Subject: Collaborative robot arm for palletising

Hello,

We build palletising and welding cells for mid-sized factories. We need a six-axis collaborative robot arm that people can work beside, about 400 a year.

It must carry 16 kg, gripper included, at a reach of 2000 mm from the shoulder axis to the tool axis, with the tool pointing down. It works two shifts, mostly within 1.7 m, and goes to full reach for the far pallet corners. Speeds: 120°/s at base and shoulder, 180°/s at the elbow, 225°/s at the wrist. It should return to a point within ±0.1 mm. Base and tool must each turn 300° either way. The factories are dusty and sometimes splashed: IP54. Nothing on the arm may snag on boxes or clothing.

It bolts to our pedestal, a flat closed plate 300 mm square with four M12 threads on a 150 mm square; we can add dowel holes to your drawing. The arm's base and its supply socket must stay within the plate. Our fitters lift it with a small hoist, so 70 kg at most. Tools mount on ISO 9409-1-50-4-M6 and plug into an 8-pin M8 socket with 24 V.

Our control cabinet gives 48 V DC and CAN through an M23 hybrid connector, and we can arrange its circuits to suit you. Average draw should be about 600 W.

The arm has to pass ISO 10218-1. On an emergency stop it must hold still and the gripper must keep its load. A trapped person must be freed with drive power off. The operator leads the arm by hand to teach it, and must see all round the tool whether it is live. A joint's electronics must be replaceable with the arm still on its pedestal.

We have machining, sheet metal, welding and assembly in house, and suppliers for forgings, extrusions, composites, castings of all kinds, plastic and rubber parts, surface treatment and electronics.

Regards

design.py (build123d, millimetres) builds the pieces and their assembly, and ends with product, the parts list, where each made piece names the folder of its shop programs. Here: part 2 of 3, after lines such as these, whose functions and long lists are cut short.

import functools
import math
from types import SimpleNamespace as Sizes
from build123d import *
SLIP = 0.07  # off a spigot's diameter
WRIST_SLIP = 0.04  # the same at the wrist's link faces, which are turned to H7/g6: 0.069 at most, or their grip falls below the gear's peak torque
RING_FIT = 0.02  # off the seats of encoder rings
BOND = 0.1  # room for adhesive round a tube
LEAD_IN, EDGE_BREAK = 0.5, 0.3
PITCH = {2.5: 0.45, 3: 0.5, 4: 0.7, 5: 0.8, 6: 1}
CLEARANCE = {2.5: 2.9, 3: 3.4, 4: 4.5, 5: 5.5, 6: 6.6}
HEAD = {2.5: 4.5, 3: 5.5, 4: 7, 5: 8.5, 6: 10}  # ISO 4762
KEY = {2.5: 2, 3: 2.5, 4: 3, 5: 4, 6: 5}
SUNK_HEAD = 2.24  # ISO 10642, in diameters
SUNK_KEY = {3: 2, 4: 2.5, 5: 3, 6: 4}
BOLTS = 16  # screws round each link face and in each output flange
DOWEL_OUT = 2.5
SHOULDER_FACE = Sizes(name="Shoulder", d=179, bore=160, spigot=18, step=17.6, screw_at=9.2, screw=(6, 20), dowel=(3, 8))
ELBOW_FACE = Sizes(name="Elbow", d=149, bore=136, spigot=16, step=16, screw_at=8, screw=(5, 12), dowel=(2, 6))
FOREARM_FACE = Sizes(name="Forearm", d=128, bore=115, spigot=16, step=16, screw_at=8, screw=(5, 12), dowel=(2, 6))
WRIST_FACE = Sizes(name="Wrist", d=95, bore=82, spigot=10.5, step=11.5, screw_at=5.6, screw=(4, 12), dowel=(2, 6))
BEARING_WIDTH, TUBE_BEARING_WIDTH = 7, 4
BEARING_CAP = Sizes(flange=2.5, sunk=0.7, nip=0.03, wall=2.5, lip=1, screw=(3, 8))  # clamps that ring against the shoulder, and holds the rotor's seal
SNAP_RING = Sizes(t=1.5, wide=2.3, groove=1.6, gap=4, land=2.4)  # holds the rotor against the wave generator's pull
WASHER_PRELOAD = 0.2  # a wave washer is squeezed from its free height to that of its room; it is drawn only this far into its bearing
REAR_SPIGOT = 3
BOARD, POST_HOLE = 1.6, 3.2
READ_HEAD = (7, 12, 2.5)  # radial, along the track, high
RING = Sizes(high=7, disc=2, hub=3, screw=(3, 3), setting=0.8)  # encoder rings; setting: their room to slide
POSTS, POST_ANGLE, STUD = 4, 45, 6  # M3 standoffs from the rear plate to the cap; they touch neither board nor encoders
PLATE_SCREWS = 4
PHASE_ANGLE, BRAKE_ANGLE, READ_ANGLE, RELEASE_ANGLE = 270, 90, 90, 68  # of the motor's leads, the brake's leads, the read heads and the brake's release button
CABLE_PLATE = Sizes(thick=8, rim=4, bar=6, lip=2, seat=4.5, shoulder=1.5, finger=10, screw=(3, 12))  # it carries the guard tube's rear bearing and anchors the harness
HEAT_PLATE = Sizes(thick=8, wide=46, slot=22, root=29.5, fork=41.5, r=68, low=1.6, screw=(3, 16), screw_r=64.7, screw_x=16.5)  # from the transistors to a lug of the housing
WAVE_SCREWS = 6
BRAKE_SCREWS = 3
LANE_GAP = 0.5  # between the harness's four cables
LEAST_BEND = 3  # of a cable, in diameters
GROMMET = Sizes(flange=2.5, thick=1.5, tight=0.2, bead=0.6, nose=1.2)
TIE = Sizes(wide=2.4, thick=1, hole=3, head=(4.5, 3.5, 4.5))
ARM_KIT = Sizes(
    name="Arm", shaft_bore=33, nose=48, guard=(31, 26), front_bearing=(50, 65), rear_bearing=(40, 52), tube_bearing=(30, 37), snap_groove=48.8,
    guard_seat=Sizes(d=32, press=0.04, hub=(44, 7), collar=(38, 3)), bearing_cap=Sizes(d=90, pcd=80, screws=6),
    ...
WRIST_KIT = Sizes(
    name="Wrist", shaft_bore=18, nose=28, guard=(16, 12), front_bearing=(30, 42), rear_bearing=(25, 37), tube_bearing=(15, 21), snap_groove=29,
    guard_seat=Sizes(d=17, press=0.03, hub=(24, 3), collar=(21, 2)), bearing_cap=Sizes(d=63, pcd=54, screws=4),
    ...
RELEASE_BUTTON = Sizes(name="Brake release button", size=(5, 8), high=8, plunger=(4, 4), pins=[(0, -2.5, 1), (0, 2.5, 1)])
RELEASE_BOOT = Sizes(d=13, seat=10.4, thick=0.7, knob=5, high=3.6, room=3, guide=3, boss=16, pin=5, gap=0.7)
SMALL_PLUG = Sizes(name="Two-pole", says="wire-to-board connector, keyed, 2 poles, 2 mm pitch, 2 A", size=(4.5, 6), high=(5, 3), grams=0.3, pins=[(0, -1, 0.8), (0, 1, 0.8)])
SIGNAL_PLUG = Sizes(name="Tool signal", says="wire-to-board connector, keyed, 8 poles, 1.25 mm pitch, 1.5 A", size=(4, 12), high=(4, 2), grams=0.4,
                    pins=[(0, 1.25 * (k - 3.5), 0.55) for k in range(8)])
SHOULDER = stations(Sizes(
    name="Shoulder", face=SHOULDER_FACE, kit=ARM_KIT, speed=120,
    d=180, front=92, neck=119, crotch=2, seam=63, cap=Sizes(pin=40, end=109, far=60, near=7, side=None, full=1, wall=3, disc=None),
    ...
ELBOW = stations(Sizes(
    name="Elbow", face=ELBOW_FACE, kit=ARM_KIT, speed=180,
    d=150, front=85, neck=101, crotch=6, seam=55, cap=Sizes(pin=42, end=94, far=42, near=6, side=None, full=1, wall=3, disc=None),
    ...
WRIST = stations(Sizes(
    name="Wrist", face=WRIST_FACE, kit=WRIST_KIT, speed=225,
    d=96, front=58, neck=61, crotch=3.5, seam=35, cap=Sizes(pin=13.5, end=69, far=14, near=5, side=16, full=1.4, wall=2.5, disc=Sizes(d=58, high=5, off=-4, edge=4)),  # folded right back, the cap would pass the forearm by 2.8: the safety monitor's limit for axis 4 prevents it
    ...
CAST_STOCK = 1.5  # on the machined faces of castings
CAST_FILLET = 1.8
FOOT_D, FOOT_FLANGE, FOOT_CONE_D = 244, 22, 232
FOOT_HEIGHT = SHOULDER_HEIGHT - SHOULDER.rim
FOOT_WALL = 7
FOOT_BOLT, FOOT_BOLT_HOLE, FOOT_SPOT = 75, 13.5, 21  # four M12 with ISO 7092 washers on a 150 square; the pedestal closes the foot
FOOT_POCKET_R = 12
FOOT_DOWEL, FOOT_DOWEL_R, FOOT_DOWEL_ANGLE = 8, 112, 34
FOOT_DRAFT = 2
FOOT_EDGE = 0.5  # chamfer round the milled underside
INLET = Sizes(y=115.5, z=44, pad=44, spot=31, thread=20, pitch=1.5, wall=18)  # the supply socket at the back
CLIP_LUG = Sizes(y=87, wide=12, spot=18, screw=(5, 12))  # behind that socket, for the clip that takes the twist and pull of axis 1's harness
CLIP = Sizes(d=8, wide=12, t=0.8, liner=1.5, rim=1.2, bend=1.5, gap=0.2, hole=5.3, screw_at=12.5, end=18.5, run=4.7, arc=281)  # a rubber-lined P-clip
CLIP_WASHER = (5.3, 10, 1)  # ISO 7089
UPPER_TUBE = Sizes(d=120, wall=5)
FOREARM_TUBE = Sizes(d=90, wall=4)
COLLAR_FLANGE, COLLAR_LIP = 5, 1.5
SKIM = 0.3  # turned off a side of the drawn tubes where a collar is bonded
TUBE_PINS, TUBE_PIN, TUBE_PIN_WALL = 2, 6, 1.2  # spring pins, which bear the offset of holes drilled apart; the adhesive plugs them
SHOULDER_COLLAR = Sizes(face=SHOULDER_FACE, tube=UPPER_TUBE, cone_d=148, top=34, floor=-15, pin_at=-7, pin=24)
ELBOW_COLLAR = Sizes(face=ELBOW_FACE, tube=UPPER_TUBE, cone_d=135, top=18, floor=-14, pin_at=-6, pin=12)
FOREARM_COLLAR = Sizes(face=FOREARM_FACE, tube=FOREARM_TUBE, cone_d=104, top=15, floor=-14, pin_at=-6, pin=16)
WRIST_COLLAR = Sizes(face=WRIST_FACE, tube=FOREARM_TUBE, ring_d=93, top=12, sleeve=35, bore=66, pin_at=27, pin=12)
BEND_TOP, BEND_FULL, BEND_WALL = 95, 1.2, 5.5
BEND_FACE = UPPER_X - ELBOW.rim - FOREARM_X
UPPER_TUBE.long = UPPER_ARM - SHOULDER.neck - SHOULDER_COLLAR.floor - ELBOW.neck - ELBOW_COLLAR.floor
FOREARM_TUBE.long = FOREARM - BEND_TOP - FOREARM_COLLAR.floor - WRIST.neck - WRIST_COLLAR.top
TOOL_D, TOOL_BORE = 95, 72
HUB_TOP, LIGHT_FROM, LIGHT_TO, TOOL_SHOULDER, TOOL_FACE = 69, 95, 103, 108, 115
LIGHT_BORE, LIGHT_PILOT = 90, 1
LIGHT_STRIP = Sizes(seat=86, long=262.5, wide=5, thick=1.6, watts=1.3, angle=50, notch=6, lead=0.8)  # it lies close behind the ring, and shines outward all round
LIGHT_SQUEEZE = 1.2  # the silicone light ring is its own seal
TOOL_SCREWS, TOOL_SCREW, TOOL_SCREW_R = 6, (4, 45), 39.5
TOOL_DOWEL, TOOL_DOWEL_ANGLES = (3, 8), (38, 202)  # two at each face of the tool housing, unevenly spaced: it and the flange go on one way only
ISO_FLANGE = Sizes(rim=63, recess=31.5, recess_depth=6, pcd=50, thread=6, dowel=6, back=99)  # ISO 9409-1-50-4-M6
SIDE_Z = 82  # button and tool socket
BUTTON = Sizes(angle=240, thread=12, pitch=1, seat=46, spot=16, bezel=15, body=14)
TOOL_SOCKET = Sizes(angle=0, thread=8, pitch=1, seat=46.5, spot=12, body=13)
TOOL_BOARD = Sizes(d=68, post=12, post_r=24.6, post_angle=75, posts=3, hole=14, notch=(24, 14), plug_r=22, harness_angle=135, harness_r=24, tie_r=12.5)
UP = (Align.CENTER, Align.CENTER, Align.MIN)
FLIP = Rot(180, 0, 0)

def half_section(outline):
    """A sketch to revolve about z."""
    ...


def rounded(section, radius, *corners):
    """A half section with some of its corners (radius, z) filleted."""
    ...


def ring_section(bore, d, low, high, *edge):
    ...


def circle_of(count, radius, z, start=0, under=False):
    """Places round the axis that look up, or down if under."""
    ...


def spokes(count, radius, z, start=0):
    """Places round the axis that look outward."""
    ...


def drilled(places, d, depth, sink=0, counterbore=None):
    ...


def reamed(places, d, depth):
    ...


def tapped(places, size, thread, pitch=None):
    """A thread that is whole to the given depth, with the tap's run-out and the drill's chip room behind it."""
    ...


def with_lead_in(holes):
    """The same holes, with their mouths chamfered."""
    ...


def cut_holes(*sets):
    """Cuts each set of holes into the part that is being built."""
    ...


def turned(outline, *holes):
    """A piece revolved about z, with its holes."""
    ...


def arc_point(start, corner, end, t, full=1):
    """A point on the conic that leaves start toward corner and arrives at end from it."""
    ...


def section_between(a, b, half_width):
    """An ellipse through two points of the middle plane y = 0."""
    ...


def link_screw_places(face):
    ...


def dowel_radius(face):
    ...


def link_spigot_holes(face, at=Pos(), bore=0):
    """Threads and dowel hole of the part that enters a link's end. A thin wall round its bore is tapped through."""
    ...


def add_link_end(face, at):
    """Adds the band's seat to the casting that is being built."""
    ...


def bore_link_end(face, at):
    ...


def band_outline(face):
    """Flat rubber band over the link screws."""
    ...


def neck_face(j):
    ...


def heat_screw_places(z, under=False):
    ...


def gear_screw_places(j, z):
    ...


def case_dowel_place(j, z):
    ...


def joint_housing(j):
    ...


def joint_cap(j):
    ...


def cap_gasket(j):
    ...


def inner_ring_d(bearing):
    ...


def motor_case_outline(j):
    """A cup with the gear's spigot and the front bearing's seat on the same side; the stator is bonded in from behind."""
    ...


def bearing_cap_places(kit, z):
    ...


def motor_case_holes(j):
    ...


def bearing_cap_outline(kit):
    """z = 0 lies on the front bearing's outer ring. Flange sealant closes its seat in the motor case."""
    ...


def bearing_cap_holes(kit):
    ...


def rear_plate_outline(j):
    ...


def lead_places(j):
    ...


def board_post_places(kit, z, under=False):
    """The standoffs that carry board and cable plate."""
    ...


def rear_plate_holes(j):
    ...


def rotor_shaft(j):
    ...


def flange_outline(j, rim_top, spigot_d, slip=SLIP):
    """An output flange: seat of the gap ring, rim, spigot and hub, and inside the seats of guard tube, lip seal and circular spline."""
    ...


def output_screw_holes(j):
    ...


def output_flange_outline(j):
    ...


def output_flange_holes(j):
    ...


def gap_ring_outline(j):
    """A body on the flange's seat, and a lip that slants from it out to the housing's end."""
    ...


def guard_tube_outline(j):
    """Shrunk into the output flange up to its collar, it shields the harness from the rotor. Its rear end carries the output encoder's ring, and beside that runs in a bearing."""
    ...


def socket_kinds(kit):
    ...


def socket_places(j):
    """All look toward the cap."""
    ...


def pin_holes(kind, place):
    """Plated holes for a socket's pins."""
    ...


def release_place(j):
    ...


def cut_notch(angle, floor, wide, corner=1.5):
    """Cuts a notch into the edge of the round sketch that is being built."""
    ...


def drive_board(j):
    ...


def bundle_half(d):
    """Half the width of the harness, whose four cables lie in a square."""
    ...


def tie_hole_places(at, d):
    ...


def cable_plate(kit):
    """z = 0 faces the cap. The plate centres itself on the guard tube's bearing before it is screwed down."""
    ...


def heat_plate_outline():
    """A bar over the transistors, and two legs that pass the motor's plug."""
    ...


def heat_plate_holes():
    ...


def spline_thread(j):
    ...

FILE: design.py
def ball_track(radius, width):
    middle, ball = width / 2, width / 10
    return [(radius, middle - 1.7 * ball), (radius - ball, middle - 0.7 * ball), (radius - ball, middle + 0.7 * ball), (radius, middle + 1.7 * ball)]


def bearing_inner(bearing, width=BEARING_WIDTH):
    bore, outer = bearing[0] / 2, inner_ring_d(bearing) / 2
    return turned([(bore, 0, 0.3), (outer, 0), *ball_track(outer, width), (outer, width), (bore, width, 0.3)])


def bearing_outer(bearing, width=BEARING_WIDTH):
    """With balls and seals."""
    inner, outer = inner_ring_d(bearing) / 2 + 0.02, bearing[1] / 2
    seal = outer - (inner - bearing[0] / 2)
    return turned([(inner, 0.3), (seal, 0.3), (seal, 0), (outer, 0, 0.3), (outer, width, 0.3), (seal, width), (seal, width - 0.3),
                   (inner, width - 0.3), *reversed(ball_track(inner, width))])


def wave_washer(kit):
    size = kit.washer
    wave = (size.high + WASHER_PRELOAD - size.t) / 2
    rims = [Edge.make_spline([(d / 2 * math.cos(a), d / 2 * math.sin(a), wave + wave * math.cos(3 * a)) for a in (k * math.tau / 36 for k in range(36))], periodic=True) for d in (size.bore, size.d)]
    with BuildPart() as washer:
        extrude(Face.make_surface_from_curves(*rims), amount=size.t, dir=(0, 0, 1))
    return washer.part


def snap_ring(kit):
    """Flat wire, type SW: low enough to clear the bearing's outer ring."""
    with BuildPart() as ring:
        revolve(ring_section(kit.snap_groove, kit.snap_groove + 2 * SNAP_RING.wide, 0, SNAP_RING.t), Axis.Z)
        Box(kit.snap_groove, SNAP_RING.gap, SNAP_RING.t, align=(Align.MIN, Align.CENTER, Align.MIN), mode=Mode.SUBTRACT)
    return ring.part


def lip_seal(size):
    """Its open side, at z = 0, faces the grease. Its rubber jacket is oversize."""
    # The lip is half a millimetre under size; it is drawn as it lies on the hub
    bore, outer, high = size[0] / 2 - 0.02, size[1] / 2 + 0.12, size[2]
    return turned([(outer, 0), (outer, high, 0.3), (bore + 1, high), (bore, 1.6), (bore, 1), (bore + 1.2, 1), (bore + 1.8, high - 1.2), (outer - 1, high - 1.2), (outer - 1, 0)])


def lead_sleeve(kit):
    """Keeps a phase lead from chafing in the rear plate."""
    bore, hole, far = kit.phase_wire / 2 + 0.05, kit.lead_hole / 2, -kit.plate - REAR_SPIGOT
    return turned([(bore, 0.8), (hole + 0.5, 0.8), (hole + 0.5, 0), (hole, 0), (hole, far), (hole + 0.3, far), (hole, far - 0.8), (bore, far - 0.8)])


def plate_grommet(j):
    """Slit, with a hole for each cable; its bead catches behind the cable plate's lip. The harness is held here, and next at a tie on the following link or at the foot's clip."""
    hole, grip = j.kit.guard[1] / 2 + GROMMET.tight, CABLE_PLATE.lip
    with BuildPart() as grommet:
        revolve(half_section([(0, GROMMET.thick), (hole + GROMMET.flange, GROMMET.thick, 0.4), (hole + GROMMET.flange, 0), (hole, 0), (hole, -grip), (hole + GROMMET.bead, -grip),
                              (hole - 0.6, -grip - GROMMET.nose), (0, -grip - GROMMET.nose)]), Axis.Z)
        with GridLocations(j.wire + LANE_GAP, j.wire + LANE_GAP, 2, 2):
            Hole(j.wire / 2 + 0.05)
    return grommet.part


def bundle_bend(d):
    """The least radius of the harness's middle line."""
    return LEAST_BEND * d + (d + LANE_GAP) / 2


def bundle_rise(kit):
    """How high the harness's middle passes over the cable plate's tongue."""
    return max(bundle_half(kit.wire) + 0.8, sum(kit.harness.high) + bundle_bend(kit.wire) - kit.posts[1] - CABLE_PLATE.thick)


def cable_tie(d, rise, through):
    """Round the harness, which runs along x at rise above z = 0, and through a plate below it. Its head lies beside the harness, in the open."""
    half, high = bundle_half(d), through + rise + bundle_half(d)
    with BuildPart() as tie:
        with BuildSketch(Plane.YZ):
            with Locations((0, high / 2 - through)):
                RectangleRounded(2 * (half + TIE.thick), high + 2 * TIE.thick, TIE.thick)
                Rectangle(2 * half, high, mode=Mode.SUBTRACT)
        extrude(amount=TIE.wide / 2, both=True)
        with Locations((0, -half, high - through + TIE.thick)):
            Box(*TIE.head, align=(Align.CENTER, Align.MAX, Align.MAX))
    return tie.part


def gap_pad(kit):
    """Putty under the heat plate: it flows round the transistors onto the board's copper, and puts no lasting load on the board."""
    # Only its layer over the transistors is drawn
    with BuildPart() as pad:
        Box(*kit.pad.size[:2], HEAT_PLATE.low - kit.pad.low, align=UP)
    return pad.part


def brake_body(j):
    """Friction flange, three sleeves, and the coil with its springs; z = 0 lies on the rear plate."""
    brake = j.brake
    coil = brake.flange + brake.disc + brake.armature + 0.2
    with BuildPart() as body:
        revolve(ring_section(j.kit.rear_bearing[0] + 2, brake.d, 0, brake.flange), Axis.Z)
        revolve(half_section([(brake.bore / 2 + 1, coil), (brake.d / 2, coil), (brake.d / 2, brake.long, LEAD_IN), (brake.bore / 2 + 1, brake.long)]), Axis.Z)
        with Locations(*circle_of(BRAKE_SCREWS, brake.pcd / 2, 0)):
            Cylinder(brake.sleeve / 2, coil + 1, align=UP)
            Cylinder(CLEARANCE[brake.screw[0]] / 2, brake.long, align=UP, mode=Mode.SUBTRACT)
    return body.part


def brake_armature(j):
    """Drawn against the coil: the brake is released while the arm works."""
    brake = j.brake
    low = brake.flange + brake.disc + 0.2
    with BuildPart() as armature:
        revolve(ring_section(brake.bore + 2, brake.d - 0.4, low, low + brake.armature), Axis.Z)
        with BuildSketch(Plane.XY.offset(low)):  # it slides on the sleeves
            with PolarLocations(brake.pcd / 2 + 3, BRAKE_SCREWS):
                SlotCenterToCenter(6, brake.sleeve + 0.2)
        extrude(amount=brake.armature, mode=Mode.SUBTRACT)
    return armature.part


def brake_disc(j):
    brake = j.brake
    with BuildPart() as disc:
        with BuildSketch(Plane.XY.offset(brake.flange + 0.1)):
            Circle(brake.bore / 2)
            Rectangle(brake.flats, brake.d, mode=Mode.INTERSECT)
        bore = extrude(amount=brake.disc, mode=Mode.PRIVATE)
        with Locations((0, 0, brake.flange + 0.1)):
            Cylinder((brake.pcd - brake.sleeve) / 2 - 0.5, brake.disc, align=UP)
        add(bore, mode=Mode.SUBTRACT)
        chamfer(disc.faces().sort_by(Axis.Z)[0].inner_wires()[0].edges(), 0.25)
    return disc.part


def ring_screw_place(bore):
    return spokes(1, (bore - RING_FIT) / 2 + RING.screw[1], (RING.disc + RING.high) / 2)[0]


def encoder_ring(kit, bore):
    """Steel hub with a set screw, and its magnetic track on z = 0."""
    hub = bore / 2 + RING.hub
    return turned([(bore / 2, 0, 0.2), (kit.ring.d / 2, 0), (kit.ring.d / 2, RING.disc), (hub, RING.disc), (hub, RING.high), (bore / 2, RING.high, 0.2)],
                  drilled([ring_screw_place(bore)], RING.screw[0], RING.hub + 1))


def make_read_head():
    with BuildPart() as head:
        Box(*READ_HEAD, align=UP)
        chamfer(head.edges().group_by(Axis.Z)[-1], 0.3)
    return head.part


def connector_key(kind, play):
    """The plug's nose: one bevelled corner lets it in one way only."""
    x, y = kind.size[0] / 2 - 0.8 - play, kind.size[1] / 2 - 0.8 - play
    return Face(Wire.make_polygon([(-x, -y, 1.5), (x, -y, 1.5), (x, y - 1, 1.5), (x - 1, y, 1.5), (-x, y, 1.5)]))


def add_pins(kind):
    """Adds solder pins under the part that is being built."""
    for x, y, hole in kind.pins:
        with Locations(Pos(x, y, 0) * FLIP):
            Cylinder(hole / 2 - 0.12, BOARD + 0.8, align=UP)


def mouth(kind, lying):
    """How a socket's body, and with it the plug, stands on the board: upright, or lying and open toward +x."""
    return Pos(-kind.high[0] / 2, 0, kind.size[0] / 2) * Rot(0, 90, 0) if lying else Pos()


def board_socket(kind, lying=False):
    with BuildPart() as socket:
        with Locations(mouth(kind, lying)):
            Box(*kind.size, kind.high[0], align=UP)
        extrude(mouth(kind, lying) * connector_key(kind, 0), amount=kind.high[0], dir=(1, 0, 0) if lying else (0, 0, 1), mode=Mode.SUBTRACT)
        add_pins(kind)
    return socket.part


def make_release_button():
    """While it is held, the joint's brake opens from the logic rail, without drive power."""
    size = RELEASE_BUTTON
    with BuildPart() as button:
        Box(*size.size, size.high, align=UP)
        with Locations((0, 0, size.high)):
            Cylinder(size.plunger[0] / 2, size.plunger[1], align=UP)
        chamfer(button.edges().sort_by(Axis.Z)[-1], 0.4)
        add_pins(size)
    return button.part


def cable_plug(kind):
    with BuildPart() as plug:
        with Locations((0, 0, kind.high[0])):
            Box(*kind.size, kind.high[1], align=UP)
        fillet(plug.edges().filter_by(Axis.Z), 1)
        chamfer(plug.edges().group_by(Axis.Z)[-1], 0.4)
        extrude(connector_key(kind, 0.02), amount=kind.high[0] - 1, dir=(0, 0, 1))
    return plug.part


# ================================================================ foot
FOOT_FACE = Pos(0, 0, FOOT_HEIGHT)
INLET_FACE = Pos(0, INLET.y, INLET.z) * Rot(-90, 0, 0)
CLIP_AT = Pos(0, CLIP_LUG.y, INLET.z + CLIP.d / 2 + CLIP.liner + CLIP.t) * FLIP
CLIP_SEAT = CLIP_AT * Pos(CLIP.screw_at, 0, 0)


def foot_corners(radius, low):
    """Four drafted corner blocks round the bolts: the pockets, and with a larger radius the walls behind them."""
    with BuildPart() as corners:
        with BuildSketch(Plane.XY.offset(low)):
            with PolarLocations(0, 4):
                with Locations((FOOT_BOLT - radius, FOOT_BOLT - radius)):
                    RectangleRounded(FOOT_BOLT, FOOT_BOLT, radius, align=(Align.MIN, Align.MIN))
        extrude(amount=FOOT_HEIGHT - low, taper=-FOOT_DRAFT / 2)
        if low > 0:
            fillet(corners.edges().group_by(Axis.Z)[0], CAST_FILLET)
    return corners.part


def inlet_pad():
    """Drafted pad of the supply socket"""
    pad, low = INLET.pad / 2, FOOT_FLANGE - 2
    with BuildPart() as boss:
        with BuildSketch(Plane.XZ.offset(-SHOULDER_FACE.d / 2)):
            with BuildLine():
                Polyline((pad, INLET.z), (pad + 1, low), (-pad - 1, low), (-pad, INLET.z))
                ThreePointArc((-pad, INLET.z), (0, INLET.z + pad), (pad, INLET.z))
            make_face()
        extrude(amount=-FOOT_D / 4)
        split(bisect_by=Plane(INLET_FACE * Pos(0, 0, CAST_STOCK) * Rot(FOOT_DRAFT, 0, 0)), keep=Keep.BOTTOM)
    return boss.part


def foot_skin(stock=0):
    rim, neck, lean = FOOT_D / 2, SHOULDER_FACE.d / 2, math.tan(math.radians(FOOT_DRAFT))
    with BuildPart() as skin:
        section = half_section([(0, -stock), (rim + stock * lean, -stock), (rim - FOOT_FLANGE * lean, FOOT_FLANGE, 1), (FOOT_CONE_D / 2, FOOT_FLANGE),
                                (neck, FOOT_HEIGHT - SHOULDER_FACE.step), (0, FOOT_HEIGHT - SHOULDER_FACE.step)])
        revolve(rounded(section, CAST_FILLET, (FOOT_CONE_D / 2, FOOT_FLANGE)), Axis.Z)
        add(foot_corners(FOOT_POCKET_R, FOOT_FLANGE), mode=Mode.SUBTRACT)
        add(inlet_pad())
    return skin.part


def clip_lug():
    """A drafted rib that runs up into the foot's wall"""
    low = CLIP_SEAT.position.Z - CAST_STOCK
    with BuildPart() as lug:
        with BuildSketch(Plane.XY.offset(low)):
            with Locations((CLIP.screw_at, CLIP_LUG.y + CLIP_LUG.spot)):
                SlotCenterToCenter(2 * CLIP_LUG.spot, CLIP_LUG.wide, rotation=90)
        extrude(amount=FOOT_HEIGHT - low, taper=-FOOT_DRAFT / 2)
    return lug.part


def foot_room(stock=0):
    throat, skirt = SHOULDER_FACE.bore / 2 - CAST_STOCK, FOOT_CONE_D / 2 - FOOT_WALL
    with BuildPart() as room:
        revolve(half_section([(0, -1 - stock), (skirt + 1, -1 - stock), (skirt, FOOT_FLANGE), (throat + 0.5, FOOT_HEIGHT - SHOULDER_FACE.spigot - 3),
                              (throat - 0.5, FOOT_HEIGHT + 1 + stock), (0, FOOT_HEIGHT + 1 + stock)]), Axis.Z)
        add(foot_corners(FOOT_POCKET_R + FOOT_WALL, -2 - stock), mode=Mode.SUBTRACT)
        add(clip_lug(), mode=Mode.SUBTRACT)
        fillet(room.edges(Select.NEW).filter_by(GeomType.CIRCLE, reverse=True), CAST_FILLET)
    return room.part


def foot_holes():
    """Bolt holes with their spot faces, dowel holes in the underside, and the threads for socket and clip."""
    return (with_lead_in(drilled(circle_of(4, FOOT_BOLT * math.sqrt(2), FOOT_FLANGE, 45), FOOT_BOLT_HOLE, FOOT_FLANGE + 1, counterbore=(FOOT_SPOT, 1))),
            reamed(circle_of(2, FOOT_DOWEL_R, 0, FOOT_DOWEL_ANGLE, under=True), FOOT_DOWEL, 10),
            tapped([INLET_FACE], INLET.thread, INLET.wall, INLET.pitch), tapped([CLIP_SEAT], CLIP_LUG.screw[0], CLIP_LUG.screw[1] - 2))


def make_foot():
    with BuildPart() as foot:
        add(foot_skin())
        chamfer(foot.faces().sort_by(Axis.Z)[0].edges(), FOOT_EDGE)
        add_link_end(SHOULDER_FACE, FOOT_FACE)
        add(foot_room(), mode=Mode.SUBTRACT)
        bore_link_end(SHOULDER_FACE, FOOT_FACE)
        with Locations(INLET_FACE):
            Cylinder(INLET.spot / 2, 5, align=UP, mode=Mode.SUBTRACT)
        with Locations(CLIP_SEAT):
            Cylinder(CLIP_LUG.spot / 2, 2 * CAST_STOCK, align=UP, mode=Mode.SUBTRACT)
        cut_holes(*foot_holes())
    return foot.part


def make_supply_socket():
    """M23 hybrid socket; its earth pin is bonded to the shell"""
    with BuildPart() as socket:
        with BuildSketch():
            RegularPolygon(13, 6, major_radius=False)
        extrude(amount=5)
        with Locations((0, 0, 5)):
            Cylinder(11.5, 16, align=UP)
        with Locations(FLIP):
            Cylinder(INLET.thread / 2, 12, align=UP)
        with Locations((0, 0, 21)):
            Hole(9.5, 12)
        with Locations(*circle_of(7, 5.5, 9)):
            Cylinder(1, 9, align=UP)
    return socket.part


def make_clip_band():
    """Its lower leg lies on z = 0, and the harness runs along y."""
    loop_r, bend = CLIP.d / 2 + CLIP.liner + CLIP.t / 2, CLIP.bend + CLIP.t / 2
    middle, upper = loop_r + CLIP.t / 2, 1.5 * CLIP.t + CLIP.gap
    fall = math.degrees(math.asin((middle - upper - bend) / (loop_r + bend)))
    knee = (loop_r + bend) * math.cos(math.radians(fall))
    with BuildPart() as band:
        with BuildLine(Plane.XZ) as path:
            Line((CLIP.end, CLIP.t / 2), (0, CLIP.t / 2))
            CenterArc((0, middle), loop_r, -90, -270 - fall)
            CenterArc((knee, upper + bend), bend, 180 - fall, 90 + fall)
            Line((knee, upper), (CLIP.end, upper))
        with BuildSketch(Plane((CLIP.end, 0, CLIP.t / 2), x_dir=(0, 1, 0), z_dir=(-1, 0, 0))):
            Rectangle(CLIP.wide, CLIP.t)
        sweep(path=path.line)
        with Locations((CLIP.screw_at, 0)):
            Hole(CLIP.hole / 2)
        fillet(band.edges().filter_by(Axis.Z).group_by(Axis.X)[-1], 0.4 * CLIP.wide)
    return band.part


def make_clip_liner():
    """A channel that grips the band's edges. It squeezes the harness's four cables, 8.7 across, to 8."""
    with BuildPart() as liner:
        with BuildSketch(Plane.YZ) as channel:
            with Locations((0, CLIP.liner / 2)):
                Rectangle(CLIP.wide + 2 * CLIP.rim, CLIP.liner + 2 * CLIP.t)
            with Locations((0, CLIP.t / 2)):
                Rectangle(CLIP.wide + 0.1, CLIP.t + 0.1, mode=Mode.SUBTRACT)
            Rectangle(CLIP.wide - 4, CLIP.rim, align=(Align.CENTER, Align.MAX), mode=Mode.SUBTRACT)
        extrude(amount=CLIP.run)
        revolve(channel.sketch, Axis((0, 0, CLIP.d / 2 + CLIP.liner + CLIP.t), (0, 1, 0)), CLIP.arc)
        split(bisect_by=Plane.XY)
    return liner.part


def make_clip_washer():
    bore, d, thick = CLIP_WASHER
    return turned([(bore / 2, 0), (d / 2, 0), (d / 2, thick), (bore / 2, thick)])


# ================================================================ tubes, collars and elbow bend
def collar_outline(c):
    """A cone that takes a tube's end into a link face."""
    spigot, socket, stop = (c.face.bore - SLIP) / 2, (c.tube.d + BOND) / 2 - SKIM, c.tube.d / 2 - c.tube.wall
    return [(socket, c.top, LEAD_IN), (c.tube.d / 2 + COLLAR_LIP, c.top), (c.cone_d / 2, COLLAR_FLANGE), (c.face.d / 2, COLLAR_FLANGE, 1), (c.face.d / 2, 0, 0.3),
            (spigot, 0), (spigot, -c.face.spigot, 0.8), (stop, -c.face.spigot, LEAD_IN), (stop, c.floor), (socket, c.floor)]


def collar_holes(c):
    return (*link_spigot_holes(c.face, bore=c.tube.d - 2 * SKIM), drilled(spokes(TUBE_PINS, c.face.bore / 2, c.pin_at), TUBE_PIN, (c.face.bore - c.tube.d) / 2 + 2))


def wrist_collar_outline():
    """A bright ring with a sleeve that is bonded inside the forearm tube."""
    c = WRIST_COLLAR
    spigot, sleeve, end = (c.face.bore - WRIST_SLIP) / 2, (c.tube.d - 2 * c.tube.wall - BOND) / 2 + SKIM, c.top + c.sleeve
    return [(c.bore / 2 + 3, end, LEAD_IN), (sleeve, end, 0.8), (sleeve, c.top), (c.ring_d / 2, c.top, 1), (c.ring_d / 2, 3), (c.face.d / 2, 2), (c.face.d / 2, 0, 0.3),
            (spigot, 0), (spigot, -c.face.spigot, 0.8), (c.bore / 2, -c.face.spigot, 1), (c.bore / 2, 0), (c.bore / 2 + 3, 5)]


def wrist_collar_holes():
    c = WRIST_COLLAR
    return (*link_spigot_holes(c.face, bore=c.bore), drilled(spokes(TUBE_PINS, c.tube.d / 2 - c.tube.wall + SKIM, c.pin_at), TUBE_PIN, 7))


def tube_outline(tube, low, high):
    """With a turned seat for the collar at each end: outside, but inside for the wrist's."""
    outer, inner, end = tube.d / 2, tube.d / 2 - tube.wall, tube.long
    foot = [(outer, low.top - low.floor + SKIM), (outer - SKIM, low.top - low.floor), (outer - SKIM, 0, LEAD_IN), (inner, 0, LEAD_IN)]
    if high is WRIST_COLLAR:
        return [(inner, end - high.sleeve - 1 - SKIM), (inner + SKIM, end - high.sleeve - 1), (inner + SKIM, end, LEAD_IN), (outer, end, LEAD_IN), *foot]
    seat = end - high.top + high.floor
    return [(inner, end, LEAD_IN), (outer - SKIM, end, LEAD_IN), (outer - SKIM, seat), (outer, seat - SKIM), *foot]


def upper_tube_outline():
    return tube_outline(UPPER_TUBE, SHOULDER_COLLAR, ELBOW_COLLAR)


def forearm_tube_outline():
    return tube_outline(FOREARM_TUBE, FOREARM_COLLAR, WRIST_COLLAR)


def tube_holes(tube, *heights):
    return tuple(drilled(spokes(TUBE_PINS, tube.d / 2, z), TUBE_PIN, tube.wall + 1.5) for z in heights)


def upper_tube_holes():
    return tube_holes(UPPER_TUBE, SHOULDER_COLLAR.pin_at - SHOULDER_COLLAR.floor, UPPER_TUBE.long - ELBOW_COLLAR.pin_at + ELBOW_COLLAR.floor)


def forearm_tube_holes():
    return tube_holes(FOREARM_TUBE, FOREARM_COLLAR.pin_at - FOREARM_COLLAR.floor, FOREARM_TUBE.long - WRIST_COLLAR.pin_at + WRIST_COLLAR.top)


BEND_ENDS = ((ELBOW_FACE, Location(Plane((BEND_FACE, 0, 0), x_dir=(0, 0, 1), z_dir=(1, 0, 0)))), (FOREARM_FACE, Pos(0, 0, BEND_TOP)))


def bend_body(hollow=False):
    """Sections fan round the inner corner, from the elbow's face to the forearm's. Hollow: the room inside."""
    x, z = BEND_FACE - ELBOW_FACE.step, BEND_TOP - FOREARM_FACE.step
    wide, slim = [face.bore / 2 - CAST_STOCK if hollow else face.d / 2 for face, _ in BEND_ENDS]
    sections = []
    for t in (k / 10 for k in range(11)):
        thin = (ELBOW_FACE.d / 2 - wide - BEND_WALL) * math.sin(math.pi * t) ** 2 * hollow  # the wall thins between the two faces
        outer = arc_point((x, 0, -wide), (-slim, 0, -wide), (-slim, 0, z), t, BEND_FULL) - Vector(1, 0, 1).normalized() * thin
        inner = arc_point((x, 0, wide), (slim, 0, wide), (slim, 0, z), t)
        sections.append(section_between(outer, inner, wide + (slim - wide) * t * t * (3 - 2 * t) + thin))
    return Solid.make_loft(sections)


def make_elbow_bend():
    with BuildPart() as bend:
        add(bend_body())
        for face, at in BEND_ENDS:
            add_link_end(face, at)
        add(bend_body(hollow=True), mode=Mode.SUBTRACT)
        for face, at in BEND_ENDS:
            bore_link_end(face, at)
    return bend.part


# ================================================================ tool end
def side_face(part):
    return spokes(1, part.seat, SIDE_Z, part.angle)[0]


def tool_screw_places(z):
    return circle_of(TOOL_SCREWS, TOOL_SCREW_R, z, 180 / TOOL_SCREWS)


def tool_dowel_places(z, under=False):
    return [circle_of(1, TOOL_SCREW_R, z, angle, under)[0] for angle in TOOL_DOWEL_ANGLES]


def tool_dowel_seats(z, under=False):
    """In the hub and in the flange."""
    return drilled(tool_dowel_places(z, under), TOOL_DOWEL[0] + 0.1, DOWEL_OUT + 0.5)


def tool_post_places(z, under=False):
    return circle_of(TOOL_BOARD.posts, TOOL_BOARD.post_r, z, TOOL_BOARD.post_angle, under)


def tool_hub_outline():
    return flange_outline(WRIST, HUB_TOP, TOOL_BORE)


def tool_hub_holes():
    """The standoffs' threads are blind: the gear's grease lies behind them."""
    return (output_screw_holes(WRIST), tapped(tool_screw_places(HUB_TOP), TOOL_SCREW[0], TOOL_SCREW[1] - (TOOL_SHOULDER - HUB_TOP) + 0.3),
            tapped(tool_post_places(WRIST.flange_face), 3, STUD), tool_dowel_seats(HUB_TOP))


def tool_housing_outline():
    """A step centres the light ring; above it lies the light strip's seat."""
    outer, bore, pilot, seat, step = TOOL_D / 2, TOOL_BORE / 2, LIGHT_BORE / 2 - 0.1, LIGHT_STRIP.seat / 2, LIGHT_FROM + LIGHT_PILOT
    return [(bore, LIGHT_TO, LEAD_IN), (seat, LIGHT_TO, 0.3), (seat, step), (pilot, step, 0.3), (pilot, LIGHT_FROM), (outer, LIGHT_FROM), (outer, HUB_TOP, 0.3), (bore, HUB_TOP, LEAD_IN)]


def tool_housing_holes():
    wall = (TOOL_D - TOOL_BORE) / 2
    return (drilled(tool_screw_places(LIGHT_TO), CLEARANCE[TOOL_SCREW[0]], LIGHT_TO - HUB_TOP + 0.5),
            reamed(tool_dowel_places(LIGHT_TO) + tool_dowel_places(HUB_TOP, under=True), TOOL_DOWEL[0], TOOL_DOWEL[1] - DOWEL_OUT),
            *(tapped([side_face(part)], part.thread, wall, part.pitch) for part in (BUTTON, TOOL_SOCKET)))


def make_tool_housing():
    with BuildPart() as housing:
        revolve(half_section(tool_housing_outline()), Axis.Z)
        with Locations(*circle_of(1, TOOL_BORE / 2, LIGHT_FROM + LIGHT_PILOT, LIGHT_STRIP.angle)):  # notch for the light strip's leads
            Box(TOOL_D - TOOL_BORE, LIGHT_STRIP.notch, LIGHT_TO - LIGHT_FROM, align=UP, mode=Mode.SUBTRACT)
        for part in (BUTTON, TOOL_SOCKET):
            with Locations(side_face(part)):
                Cylinder(part.spot / 2, 5, align=UP, mode=Mode.SUBTRACT)
        cut_holes(*tool_housing_holes())
    return housing.part


def light_ring_outline():
    top = LIGHT_TO + LIGHT_SQUEEZE
    return [(LIGHT_BORE / 2, top), (TOOL_D / 2, top, 0.3), (TOOL_D / 2, LIGHT_FROM, 0.3), (LIGHT_BORE / 2, LIGHT_FROM)]


def strip_gap():
    """Half the angle between the light strip's ends."""
    return 180 - math.degrees(LIGHT_STRIP.long / LIGHT_STRIP.seat)


def make_light_strip():
    """As it lies round its seat, with its ends on either side of +x."""
    size = LIGHT_STRIP
    with BuildPart() as strip:
        revolve(ring_section(size.seat, size.seat + 2 * size.thick, -size.wide / 2, size.wide / 2).rotate(Axis.Z, strip_gap()), Axis.Z, 360 - 2 * strip_gap())
    return strip.part


def tool_flange_outline():
    iso, pilot = ISO_FLANGE, (TOOL_BORE - SLIP) / 2
    floor = TOOL_FACE - iso.recess_depth
    return [(0, floor), (iso.recess / 2, floor), (iso.recess / 2, TOOL_FACE, LEAD_IN), (iso.rim / 2 - 0.01, TOOL_FACE, LEAD_IN), (iso.rim / 2 - 0.01, TOOL_SHOULDER),
            (TOOL_D / 2, TOOL_SHOULDER, 0.8), (TOOL_D / 2, LIGHT_TO, EDGE_BREAK), (pilot, LIGHT_TO), (pilot, LIGHT_TO - 2, LEAD_IN), (iso.rim / 2, LIGHT_TO - 2), (iso.rim / 2, iso.back, LEAD_IN), (0, iso.back)]


def tool_flange_holes():
    iso, size = ISO_FLANGE, TOOL_SCREW[0]
    return (with_lead_in(tapped(circle_of(4, iso.pcd / 2, TOOL_FACE, 45), iso.thread, 9)), with_lead_in(reamed(circle_of(1, iso.pcd / 2, TOOL_FACE, 180), iso.dowel, 7)),
            drilled(tool_screw_places(TOOL_SHOULDER), CLEARANCE[size], TOOL_SHOULDER - LIGHT_TO + 0.5, sink=SUNK_HEAD * size + 0.2), tool_dowel_seats(LIGHT_TO, under=True))


def tool_sockets(z):
    """They lie on top of the tool board, and are plugged with the flange off: the harness's looks inward, those of button, tool socket and light strip outward."""
    return [(WRIST_KIT.harness, circle_of(1, TOOL_BOARD.harness_r, z, TOOL_BOARD.harness_angle)[0] * Rot(0, 0, 180)),
            *((kind, circle_of(1, TOOL_BOARD.plug_r - kind.high[1] - kind.high[0] / 2, z, part.angle)[0])
              for kind, part in ((SMALL_PLUG, BUTTON), (SIGNAL_PLUG, TOOL_SOCKET), (SMALL_PLUG, LIGHT_STRIP)))]


def tool_tie_place(z):
    return circle_of(1, TOOL_BOARD.tie_r, z, TOOL_BOARD.harness_angle)[0]


def tool_board_outline():
    """The harness comes up through the middle, the leads of button and tool socket through two notches."""
    with BuildSketch() as outline:
        Circle(TOOL_BOARD.d / 2)
        for part in (BUTTON, TOOL_SOCKET):
            cut_notch(part.angle, *TOOL_BOARD.notch)
        Circle(TOOL_BOARD.hole / 2, mode=Mode.SUBTRACT)
        with Locations(*tool_post_places(0)):
            Circle(POST_HOLE / 2, mode=Mode.SUBTRACT)
        with Locations(*tie_hole_places(tool_tie_place(0), WRIST_KIT.wire)):
            Circle(TIE.hole / 2, mode=Mode.SUBTRACT)
    return outline.sketch


def make_tool_board():
    with BuildPart() as board:
        extrude(tool_board_outline(), amount=BOARD)
        for kind, place in tool_sockets(BOARD):
            cut_holes(*pin_holes(kind, place))
    return board.part


def make_button():
    """Hand-guiding button."""
    return turned([(0, -BUTTON.body), (BUTTON.thread / 2, -BUTTON.body), (BUTTON.thread / 2, 0), (BUTTON.bezel / 2, 0), (BUTTON.bezel / 2, 2, 0.6),
                   (5.5, 2), (5.5, 1.5), (5.2, 1.5), (5.2, 2.8, 0.5), (0, 2.8)])


def make_tool_socket():
    """M8, eight poles."""
    with BuildPart() as socket:
        with BuildSketch():
            RegularPolygon(5, 6, major_radius=False)
        extrude(amount=2.5)
        with Locations((0, 0, -TOOL_SOCKET.body)):
            Cylinder(TOOL_SOCKET.thread / 2, TOOL_SOCKET.body + 7.5, align=UP)
        with Locations((0, 0, 7.5)):
            Hole(3, 4)
    return socket.part


# ================================================================ fasteners
@functools.cache
def socket_screw(size, length):
    """ISO 4762."""
    with BuildPart() as screw:
        revolve(half_section([(0, -length), (size / 2, -length, 0.12 * size), (size / 2, 0), (HEAD[size] / 2, 0), (HEAD[size] / 2, size, 0.09 * size), (0, size)]), Axis.Z)
        with BuildSketch(Plane.XY.offset(size)):
            RegularPolygon(KEY[size] / 2, 6, major_radius=False)
        extrude(amount=-0.55 * size, mode=Mode.SUBTRACT)
    return screw.part


@functools.cache
def sunk_screw(size, length):
    """ISO 10642."""
    head = SUNK_HEAD * size / 2
    with BuildPart() as screw:
        revolve(half_section([(0, -length), (size / 2, -length, 0.1 * size), (size / 2, size / 2 - head), (head, 0), (0, 0)]), Axis.Z)
        with BuildSketch():
            RegularPolygon(SUNK_KEY[size] / 2, 6, major_radius=False)
        extrude(amount=-0.44 * size, mode=Mode.SUBTRACT)
    return screw.part


def set_screw(size, length):
    """ISO 4026."""
    with BuildPart() as screw:
        revolve(half_section([(0, -length), (size / 2, -length, 0.12 * size), (size / 2, 0), (0, 0)]), Axis.Z)
        with BuildSketch():
            RegularPolygon(size / 4, 6, major_radius=False)
        extrude(amount=-0.39 * size, mode=Mode.SUBTRACT)
    return screw.part


def dowel_pin(d, length):
    """ISO 2338."""
    return turned([(0, 0), (d / 2, 0, 0.1 * d), (d / 2, length, 0.1 * d), (0, length)])


def spring_pin(length):
    """ISO 8752, as it sits in its hole."""
    bore = TUBE_PIN - 2 * TUBE_PIN_WALL
    with BuildPart() as pin:
        revolve(half_section([(bore / 2, 0), (TUBE_PIN / 2, 0, 0.6), (TUBE_PIN / 2, length, 0.6), (bore / 2, length)]), Axis.Z)
        Box(TUBE_PIN, 0.6, length, align=(Align.MIN, Align.CENTER, Align.MIN), mode=Mode.SUBTRACT)
    return pin.part


def standoff(length):
    """M3, male and female."""
    undercut = 1.5 * PITCH[3]
    with BuildPart() as post:
        Cylinder(0.59 * HEAD[3], length, align=UP)
        chamfer(post.edges().filter_by(GeomType.CIRCLE), 0.08 * HEAD[3])
        with BuildSketch():
            RegularPolygon(HEAD[3] / 2, 6, major_radius=False, rotation=30)
        extrude(amount=length, mode=Mode.INTERSECT)
        with Locations((0, 0, length)):
            Hole(1.5, STUD)
        with Locations(FLIP):
            Cylinder(1.5 - 0.65 * PITCH[3], undercut, align=UP)
        with Locations(FLIP * Pos(0, 0, undercut)):
            Cylinder(1.5, STUD - undercut, align=UP)
        chamfer(post.edges().group_by(Axis.Z)[0], 0.6 * PITCH[3])
    return post.part

# ================================================================ made pieces, by size
def make_shoulder_housing():
    return joint_housing(SHOULDER)


def make_shoulder_cap():
    return joint_cap(SHOULDER)


def make_shoulder_cap_gasket():
    return cap_gasket(SHOULDER)


def make_shoulder_motor_case():
    return turned(motor_case_outline(SHOULDER), *motor_case_holes(SHOULDER))


def make_shoulder_rear_plate():
    return turned(rear_plate_outline(SHOULDER), *rear_plate_holes(SHOULDER))


def make_shoulder_rotor_shaft():
    return rotor_shaft(SHOULDER)


def make_shoulder_output_flange():
    return turned(output_flange_outline(SHOULDER), *output_flange_holes(SHOULDER))


def make_shoulder_gap_ring():
    return turned(gap_ring_outline(SHOULDER))


def make_shoulder_guard_tube():
    return turned(guard_tube_outline(SHOULDER))


def make_elbow_housing():
    return joint_housing(ELBOW)


def make_elbow_cap():
    return joint_cap(ELBOW)


def make_elbow_cap_gasket():
    return cap_gasket(ELBOW)


def make_elbow_motor_case():
    return turned(motor_case_outline(ELBOW), *motor_case_holes(ELBOW))


def make_elbow_rear_plate():
    return turned(rear_plate_outline(ELBOW), *rear_plate_holes(ELBOW))


def make_elbow_rotor_shaft():
    return rotor_shaft(ELBOW)


def make_elbow_output_flange():
    return turned(output_flange_outline(ELBOW), *output_flange_holes(ELBOW))


def make_elbow_gap_ring():
    return turned(gap_ring_outline(ELBOW))


def make_elbow_guard_tube():
    return turned(guard_tube_outline(ELBOW))


def make_wrist_housing():
    return joint_housing(WRIST)


def make_wrist_cap():
    return joint_cap(WRIST)


def make_wrist_cap_gasket():
    return cap_gasket(WRIST)


def make_wrist_motor_case():
    return turned(motor_case_outline(WRIST), *motor_case_holes(WRIST))


def make_wrist_rear_plate():
    return turned(rear_plate_outline(WRIST), *rear_plate_holes(WRIST))


def make_wrist_rotor_shaft():
    return rotor_shaft(WRIST)


def make_wrist_output_flange():
    return turned(output_flange_outline(WRIST), *output_flange_holes(WRIST))


def make_wrist_gap_ring():
    return turned(gap_ring_outline(WRIST))


def make_wrist_guard_tube():
    return turned(guard_tube_outline(WRIST))


def make_shoulder_band():
    return turned(band_outline(SHOULDER_FACE))


def make_elbow_band():
    return turned(band_outline(ELBOW_FACE))


def make_forearm_band():
    return turned(band_outline(FOREARM_FACE))


def make_wrist_band():
    return turned(band_outline(WRIST_FACE))


def make_release_boot():
    """A thin disc that is glued to its seat in the cap, with a knob to press."""
    boot = RELEASE_BOOT
    rim, knob = boot.d / 2 - 0.1, boot.knob / 2
    return turned([(0, 0), (rim, 0), (rim, boot.thick), (knob, boot.thick), (knob, boot.high, 0.5), (0, boot.high)])


def make_arm_drive_board():
    return drive_board(SHOULDER)


def make_arm_bearing_cap():
    return turned(bearing_cap_outline(ARM_KIT), bearing_cap_holes(ARM_KIT))


def make_arm_heat_plate():
    with BuildPart() as plate:
        extrude(heat_plate_outline(), amount=HEAT_PLATE.thick)
        cut_holes(heat_plate_holes())
    return plate.part


def make_arm_cable_plate():
    return cable_plate(ARM_KIT)


def make_wrist_drive_board():
    return drive_board(WRIST)


def make_wrist_bearing_cap():
    return turned(bearing_cap_outline(WRIST_KIT), bearing_cap_holes(WRIST_KIT))


def make_wrist_cable_plate():
    return cable_plate(WRIST_KIT)


def make_shoulder_collar():
    return turned(collar_outline(SHOULDER_COLLAR), *collar_holes(SHOULDER_COLLAR))


def make_elbow_collar():
    return turned(collar_outline(ELBOW_COLLAR), *collar_holes(ELBOW_COLLAR))


def make_forearm_collar():
    return turned(collar_outline(FOREARM_COLLAR), *collar_holes(FOREARM_COLLAR))


def make_wrist_collar():
    return turned(wrist_collar_outline(), *wrist_collar_holes())


def make_upper_tube():
    return turned(upper_tube_outline(), *upper_tube_holes())


def make_forearm_tube():
    return turned(forearm_tube_outline(), *forearm_tube_holes())


def make_tool_hub():
    return turned(tool_hub_outline(), *tool_hub_holes())


def make_light_ring():
    return turned(light_ring_outline())


def make_tool_flange():
    return turned(tool_flange_outline(), *tool_flange_holes())


# ================================================================ where each copy stands, what holds it, and the order of assembly
PIECES, PLACES, BODIES, JOINS = {}, {}, {}, []
PAINT, BRIGHT, BLACK = "#bec9d3 paint", "aluminium", "#1c1c1e anodised aluminium"
CASTING, BAR, STRONG_BAR = "aluminium A356", "aluminium 6061-T6", "aluminium 7075-T6"  # the castings are heat treated to T6 before they are milled


def made(name, material, finish, like=None):
    PIECES[name] = {"folder": (like or name).lower().replace(" ", "_"), "material": material, "finish": finish}
    return name


def bought(name, sold_as, material=None, finish=None, grams=None, **more):
    PIECES[name] = {key: value for key, value in dict(bought=sold_as, material=material, finish=finish, grams=grams, **more).items() if value}
    return name


def threads(places, d, pitch, start, end, male=False):
    return [{"male": male, "d": d, "pitch": pitch, "from": xyz(p, 0, 0, -start), "to": xyz(p, 0, 0, -end)} for p in places]


def xyz(at, x=0, y=0, z=0):
    return [round(v, 3) + 0 for v in (at * Pos(x, y, z)).position]


def way(at, x=0, y=0, z=1):
    return [round(v, 4) + 0 for v in (at * Pos(x, y, z)).position - at.position]


def fit(piece, body, *places):
    """Places copies of a piece on a body, and gives their names."""
    names = [f"{piece}-{len(PLACES.get(piece, [])) + k + 1}" for k in range(len(places))]
    PLACES.setdefault(piece, []).extend(places)
    BODIES.setdefault(body, []).extend(names)
    return names


def join(how, firsts, second):
    JOINS.extend([first, second[0], how] for first in firsts)


def put(copies, side=None, travel=30):
    return {"put": copies, "from": side, "travel": travel} if side else {"put": copies}


def group(name, steps, side, travel):
    return [{"group": name, "steps": steps}, put(["@" + name], side, travel)]


# These screws are of grade 12.9, the countersunk ones 10.9. All go in with threadlocker, but only those of brake and wave generator are listed as glued
def screws(size, body, places, travel=60):
    """A circle of socket screws, driven from one side."""
    name = bought("Screw M%gx%d" % size, "ISO4762 M%gx%d" % size, finish="blackened steel")
    return put(fit(name, body, *places), way(places[0]), travel)


def sunk_screws(size, body, places):
    name = bought("Countersunk screw M%dx%d" % size, "ISO10642 M%dx%d" % size, finish="blackened steel")
    return [put(fit(name, body, place), way(place), size[1] + 10) for place in places]


def dowels(size, body, places, pressed_in, travel=30):
    """Each place is the pin's outer end, and looks the way that it comes from."""
    name = bought("Dowel pin %dx%d" % size, "ISO2338 %dx%d" % size)
    steps = [put(fit(name, body, place * FLIP), way(place), travel) for place in places]
    join("press", [step["put"][0] for step in steps], pressed_in)  # m6 in H7 is only a light drive fit: they go in with retaining compound
    return steps


def standoffs(length, body, places, travel=30):
    name = bought(f"Standoff M3x{length}", f"male-female hexagon standoff M3 x {length} + {STUD}, 5.5 across flats, brass", "brass", "brass", round(0.2226 * length, 2),
                  threads=threads([Pos()], 3, 0.5, 0.75, STUD, male=True) + threads([Pos(0, 0, length)], 3, 0.5, 0, STUD))
    return put(fit(name, body, *places), way(places[0]), travel)


def fit_ring(kit, which, bore, body, place):
    """An encoder ring, and its set screw."""
    size, length = RING.screw
    name = bought(f"{kit.name} {which} encoder ring", f"absolute magnetic encoder ring {kit.ring.d}, bore {bore}, axial track, set screw hub", "stainless steel with a ferrite track",
                  "dark grey steel", round(kit.ring.d ** 2 / 100), threads=threads([ring_screw_place(bore)], size, PITCH[size], 0, length))
    ring = fit(name, body, place)
    screw = fit(bought(f"Set screw M{size}x{length}", f"ISO4026 M{size}x{length}", finish="blackened steel"), body, place * ring_screw_place(bore))
    return ring, put(screw, way(place * ring_screw_place(bore)), 6)


def connector(kind, body, place, board, lying=False):
    """A socket that is soldered to a board, and its plug: the two steps."""
    socket = fit(bought(kind.name + " side" * lying + " socket", kind.says + ", side entry" * lying, "PA66 with gilded contacts", "#e8e2cf plastic", kind.grams), body, place)
    plug = fit(bought(kind.name + " plug", kind.says, "PA66 with gilded contacts", "#d9a520 plastic", kind.grams), body, place * mouth(kind, lying))
    join("solder", socket, board)
    return put(socket, way(place), 15), {"put": plug, "path": [way(place, kind.high[0] - 1, 0, 0), way(place, z=30)]} if lying else put(plug, way(place), 45)


def tie_down(name, body, place, plate):
    tie = fit(bought(name, f"cable tie {TIE.wide} x 100, heat stabilised", "PA6", "black plastic", 0.2, flexible=True), body, place)
    join("tie", tie, plate)
    return {"put": tie, "in_place": "tied"}


def link_dowel(face, at, body, link):
    return dowels(face.dowel, body, [at * Pos(dowel_radius(face), 0, DOWEL_OUT)], link)


def close_link(face, at, body, link):
    """The radial screws of a link face, and the band that is stretched over them."""
    band = fit(made(face.name + " band", "rubber NBR", "#bec9d3 plastic"), body, at)
    return [*sunk_screws(face.screw, body, [at * p for p in link_screw_places(face)]), {"put": band, "in_place": "opened"}]


def fit_bearing(bearing, name, axis, z, turns, width=BEARING_WIDTH):
    """turns: the body of its inner ring."""
    sold_as = "thin section bearing %d x %d x %d, radial, sealed" % (*bearing, width) + ", clearance C3" * (turns == axis.rotor)
    grams = 0.0023 * width * (bearing[1] ** 2 - bearing[0] ** 2)
    return (fit(bought(name + " bearing inner ring", sold_as, "bearing steel", "ground steel", round(0.75 * grams, 1)), turns, axis.at * Pos(0, 0, z)),
            fit(bought(name + " bearing outer ring", sold_as, "bearing steel", "ground steel", round(1.25 * grams, 1)), axis.fixed, axis.at * Pos(0, 0, z)))


def fit_seal(name, size, body, place):
    return fit(bought(name, "radial shaft seal %d x %d x %d, FKM" % size, "rubber FKM", "black rubber", round(size[0] * size[2] / 45)), body, place)


def build_drive(axis):
    """Motor, brake, motor encoder and board: the cartridge that slides into the housing."""
    j, kit, at, fixed, rotor = axis.size, axis.size.kit, axis.at, axis.fixed, axis.rotor
    motor, brake, ahead, behind = j.motor, j.brake, way(at), way(at, z=-1)
    case = fit(made(j.name + " motor case", BAR, BRIGHT), fixed, at)
    sold_as = f"frameless torque motor {motor.d} x {motor.stack}, bore {motor.bore}, {motor.torque} N m at {motor.amps} A, {motor.peak} N m peak, wound for {motor.rpm} rpm at 48 V"
    axis.stator = fit(bought(j.name + " stator", sold_as, "laminated silicon steel", "steel", motor.grams[0]), fixed, at)
    windings = fit(bought(j.name + " stator windings", sold_as, "copper, potted", "copper", motor.grams[1]), fixed, at)
    axis.magnets = fit(bought(j.name + " magnet rotor", sold_as, "steel ring with neodymium magnets", "nickel", motor.grams[2]), rotor, at)
    axis.shaft = shaft = fit(made(j.name + " rotor shaft", "alloy steel 42CrMo4", "blackened steel"), rotor, at)
    front_inner, front_outer = fit_bearing(kit.front_bearing, kit.name + " front", axis, j.bearing_back, rotor)
    rear_inner, rear_outer = fit_bearing(kit.rear_bearing, kit.name + " rear", axis, j.plate_front - BEARING_WIDTH, rotor)
    bearing_cap = fit(made(kit.name + " bearing cap", BAR, BRIGHT), fixed, at * Pos(0, 0, j.bearing_cap))
    seal = fit_seal(kit.name + " rotor seal", kit.rotor_seal, fixed, at * Pos(0, 0, j.rotor_seal_top) * FLIP)  # keeps the gear's grease from brake and encoders
    sold_as = f"flat wire snap ring SW {kit.front_bearing[0]} x {SNAP_RING.t}, groove {kit.snap_groove} x {SNAP_RING.groove}"
    clip = fit(bought(kit.name + " snap ring", sold_as, "spring steel", "blackened steel", round(kit.snap_groove / 12, 1), flexible=True), rotor, at * Pos(0, 0, j.bearing_front))
    size = kit.washer
    sold_as = f"wave spring washer {size.d} x {size.bore} x {size.t}, three waves, free height {size.free}, {size.newtons} N at {size.high}"
    washer = fit(bought(kit.name + " wave washer", sold_as, "spring steel", "bright steel", round(size.d * size.t / 12, 1), flexible=True),
                 fixed, at * Pos(0, 0, j.plate_front - BEARING_WIDTH - size.high))
    plate = fit(made(j.name + " rear plate", BAR, BRIGHT), fixed, at)
    sleeves = fit(bought(kit.name + " lead bush", f"sleeve grommet for a {kit.phase_wire} mm lead, silicone", "silicone", "white rubber", 0.1), fixed, *(at * p for p in lead_places(j)))
    sold_as, on_plate = f"spring-applied brake, hollow shaft, {brake.torque} N m, 48 V {brake.watts} W, bore {brake.bore}, {brake.d} x {brake.long}", at * Pos(0, 0, j.plate_back) * FLIP
    coil = fit(bought(j.name + " brake body", sold_as, "mild steel S235", "zinc steel", brake.grams[0]), fixed, on_plate)
    armature = fit(bought(j.name + " brake armature", sold_as, "mild steel S235", "grey steel", brake.grams[1]), fixed, on_plate)
    disc = fit(bought(j.name + " brake disc", sold_as, "steel hub with linings", "#3a332c plastic", brake.grams[2]), rotor, on_plate)
    ring, ring_screw = fit_ring(kit, "motor", kit.ring.motor_bore, rotor, at * circle_of(1, 0, j.motor_ring, kit.ring.angle)[0])
    board = fit(made(kit.name + " drive board", "FR4", "green"), fixed, at * Pos(0, 0, j.board_front) * FLIP)
    head = bought("Read head", "absolute magnetic encoder read head, off-axis, 19 bit, SPI, 3.3 V", "epoxy", "black plastic", 0.4)
    motor_head = fit(head, fixed, at * circle_of(1, kit.ring.track, j.board_front, READ_ANGLE)[0])
    output_head = fit(head, fixed, at * circle_of(1, kit.ring.track, j.board_back, READ_ANGLE, under=True)[0])
    sockets, plugs = zip(*(connector(kind, fixed, at * place, board) for kind, place in zip(socket_kinds(kit), socket_places(j))))
    axis.plugs, lead_plugs = plugs[:2], plugs[2:]
    button = fit(bought(RELEASE_BUTTON.name, "push button for boards, momentary, 60 V 1 A", "PA66", "red plastic", 2), fixed, at * release_place(j))
    join("glue", axis.stator, case)
    join("press", front_outer, case)  # the case is warmed for it
    join("press", seal, bearing_cap)
    join("snap", sleeves, plate)
    join("press", front_inner + rear_inner, shaft)
    join("snap", clip, shaft)
    join("glue", axis.magnets, shaft)
    join("solder", motor_head + output_head + button, board)
    brake_screws = screws(brake.screw, fixed, [on_plate * p for p in circle_of(BRAKE_SCREWS, brake.pcd / 2, brake.long)])
    join("glue", brake_screws["put"], plate)  # threadlocker
    return [
        put(case), put(axis.stator + windings, behind, 80), put(front_inner + front_outer, ahead, 30),
        *group(f"rotor {axis.number}", [put(shaft), put(axis.magnets, behind, 100), put(rear_inner + rear_outer, behind, 60)], behind, 130),  # a sleeve backs the front bearing's inner ring
        put(clip, ahead, 60), put(bearing_cap, ahead, 60),
        *sunk_screws(BEARING_CAP.screw, fixed, [at * p for p in bearing_cap_places(kit, j.bearing_cap + BEARING_CAP.flange - 0.1)]),
        put(washer, behind, 60), put(plate, behind, 60), *(put([sleeve], behind, 20) for sleeve in sleeves),
        screws(kit.plate_screw, fixed, [at * p for p in circle_of(PLATE_SCREWS, j.plate_pcd / 2, j.plate_back, under=True)]),
        put(seal, ahead, 50),  # over a fitting cone
        put(coil + armature + disc, behind, 40),
        brake_screws,
        put(ring, behind, 20), ring_screw,
        standoffs(kit.posts[0], fixed, [at * p for p in board_post_places(kit, j.plate_back, under=True)], 40),
        *group(f"board {axis.number}", [put(board), put(motor_head, ahead, 15), put(output_head, behind, 15), put(button, behind, 15), *sockets], behind, 30),
        standoffs(kit.posts[1], fixed, [at * p for p in board_post_places(kit, j.board_back, under=True)]), *lead_plugs]


def build_joint(axis):
    """A whole joint, built on the bench: housing, drive, gear, output flange, output encoder, heat plate and cable plate."""
    j, kit, gear, at, fixed, out = axis.size, axis.size.kit, axis.size.gear, axis.at, axis.fixed, axis.output
    ahead, behind = way(at), way(at, z=-1)
    axis.housing = fit(made(j.name + " housing", CASTING, PAINT), fixed, at)
    steps = [put(axis.housing), *link_dowel(j.face, at * neck_face(j), fixed, axis.housing),
             *dowels(j.case_dowel, fixed, [at * p for p in case_dowel_place(j, j.gear_seat - 0.5)], axis.housing, 60),
             *group(f"drive {axis.number}", build_drive(axis), ahead, 200)]
    sold_as = (f"strain wave reducer, high-torque hat unit {gear.size} with sealed crossed roller bearing, {gear.ratio} to 1, {gear.rated} N m, {gear.peak} N m peak, "
               f"{gear.momentary} N m momentary, {gear.tilt} N m of tilt")
    axis.flexspline = fit(bought(j.name + " flexspline", sold_as, "alloy steel", "bright steel", gear.grams[0]), fixed, at)
    outer = fit(bought(j.name + " output bearing outer ring", sold_as, "bearing steel", "grey steel", gear.grams[1]), fixed, at)
    inner = fit(bought(j.name + " output bearing inner ring", sold_as, "bearing steel", "ground steel", gear.grams[2]), out, at)
    out_screws = circle_of(BOLTS, gear.out_pcd / 2, j.gear_face)
    axis.spline = fit(bought(j.name + " circular spline", sold_as, "ductile iron", "dark grey steel", gear.grams[3],
                             threads=threads(out_screws, gear.out_screw[0], PITCH[gear.out_screw[0]], 0, spline_thread(j))), out, at)
    axis.cam = fit(bought(j.name + " wave generator", sold_as, "alloy steel", "bright steel", gear.grams[4]), axis.rotor, at)
    name, material, finish, like = axis.flange
    axis.flange = fit(made(name, material, finish, like), out, axis.flange_at)
    gap_ring = fit(made(j.name + " gap ring", "rubber NBR", "#c9d1d8 plastic"), out, at)
    seal = fit_seal(kit.name + " lip seal", kit.seal, out, at * Pos(0, 0, j.seal_top - kit.seal[2]))
    guard = fit(made(j.name + " guard tube", BAR, BRIGHT), out, at)
    ring, ring_screw = fit_ring(kit, "output", kit.ring.output_bore, out, at * circle_of(1, 0, j.output_ring, kit.ring.angle, under=True)[0])
    tube_inner, tube_outer = fit_bearing(kit.tube_bearing, kit.name + " tube", axis, j.tube_end, out, TUBE_BEARING_WIDTH)
    axis.sheet = sheet = fit(made(kit.name + " cable plate", BAR, BRIGHT), fixed, at * Pos(0, 0, j.sheet_back))
    heat_steps = []
    if kit.pad:  # 20 W at 38 A cross putty, legs and the pasted lug at 1.7 K/W: the bridge runs 35 K over the housing
        heat_plate = fit(made("Arm heat plate", BAR, BRIGHT), fixed, at * Pos(0, 0, j.heat_seat - HEAT_PLATE.thick))
        pad = fit(bought("Gap pad", "thermal putty pad %g x %g x %g, 6 W/m K, tacky" % kit.pad.size, "filled silicone", "grey rubber", 2), fixed,
                  at * circle_of(1, kit.pad.r, j.board_back - kit.pad.low, PHASE_ANGLE, under=True)[0])
        join("glue", pad, heat_plate)
        heat_steps = [*group(f"heat plate {axis.number}", [put(heat_plate), put(pad, ahead, 10)], behind, 60),
                      screws(HEAT_PLATE.screw, fixed, [at * p for p in heat_screw_places(j.heat_seat - HEAT_PLATE.thick, under=True)])]
    sold_as = f"slit rubber grommet for four cables of {j.wire} in a {kit.guard[1]} mm hole"
    grommet = fit(bought(j.name + " plate grommet", sold_as, "rubber", "black rubber", round(kit.guard[1] ** 2 / 170, 1)), fixed, at * Pos(0, 0, j.sheet_back) * FLIP)
    wave_screws = screws(kit.wave_screw, axis.rotor, [at * p for p in circle_of(WAVE_SCREWS, kit.wave_pcd / 2, j.shaft_nose + kit.wave_floor)])
    join("glue", wave_screws["put"], axis.shaft)  # threadlocker
    join("press", seal, axis.flange)
    join("press", guard, axis.flange)  # the flange is warmed for it
    join("glue", tube_inner, guard)  # removable retaining compound; the outer ring floats in the cable plate
    join("snap", grommet, sheet)
    size = gear.out_screw[0]
    bench_plugs, axis.plugs = (axis.plugs[:1], axis.plugs[1:]) if j is WRIST else ((), axis.plugs)  # a wrist leaves the bench with its neck's harness plugged in
    return steps + [  # the gear is greased, and both its faces get flange sealant
        put(axis.flexspline + outer + inner + axis.spline + axis.cam, ahead, 70),
        screws(gear.screw, fixed, [at * p for p in gear_screw_places(j, j.gear_seat + gear.high)], 70),
        wave_screws,
        *group(f"output {axis.number}", [put(axis.flange), put(guard, ahead, 210), put(seal, behind, 200), put(gap_ring, behind, 200)], ahead, 200),
        screws(gear.out_screw, out, [at * p for p in circle_of(BOLTS, gear.out_pcd / 2, j.flange_face - size - 0.5)]),
        put(ring, behind, 50), ring_screw, put(tube_inner + tube_outer, behind, 40), *heat_steps, *bench_plugs, put(sheet, behind, 50),
        screws(CABLE_PLATE.screw, fixed, [at * p for p in board_post_places(kit, j.sheet_back, under=True)]),
        put(grommet, behind, 15)]
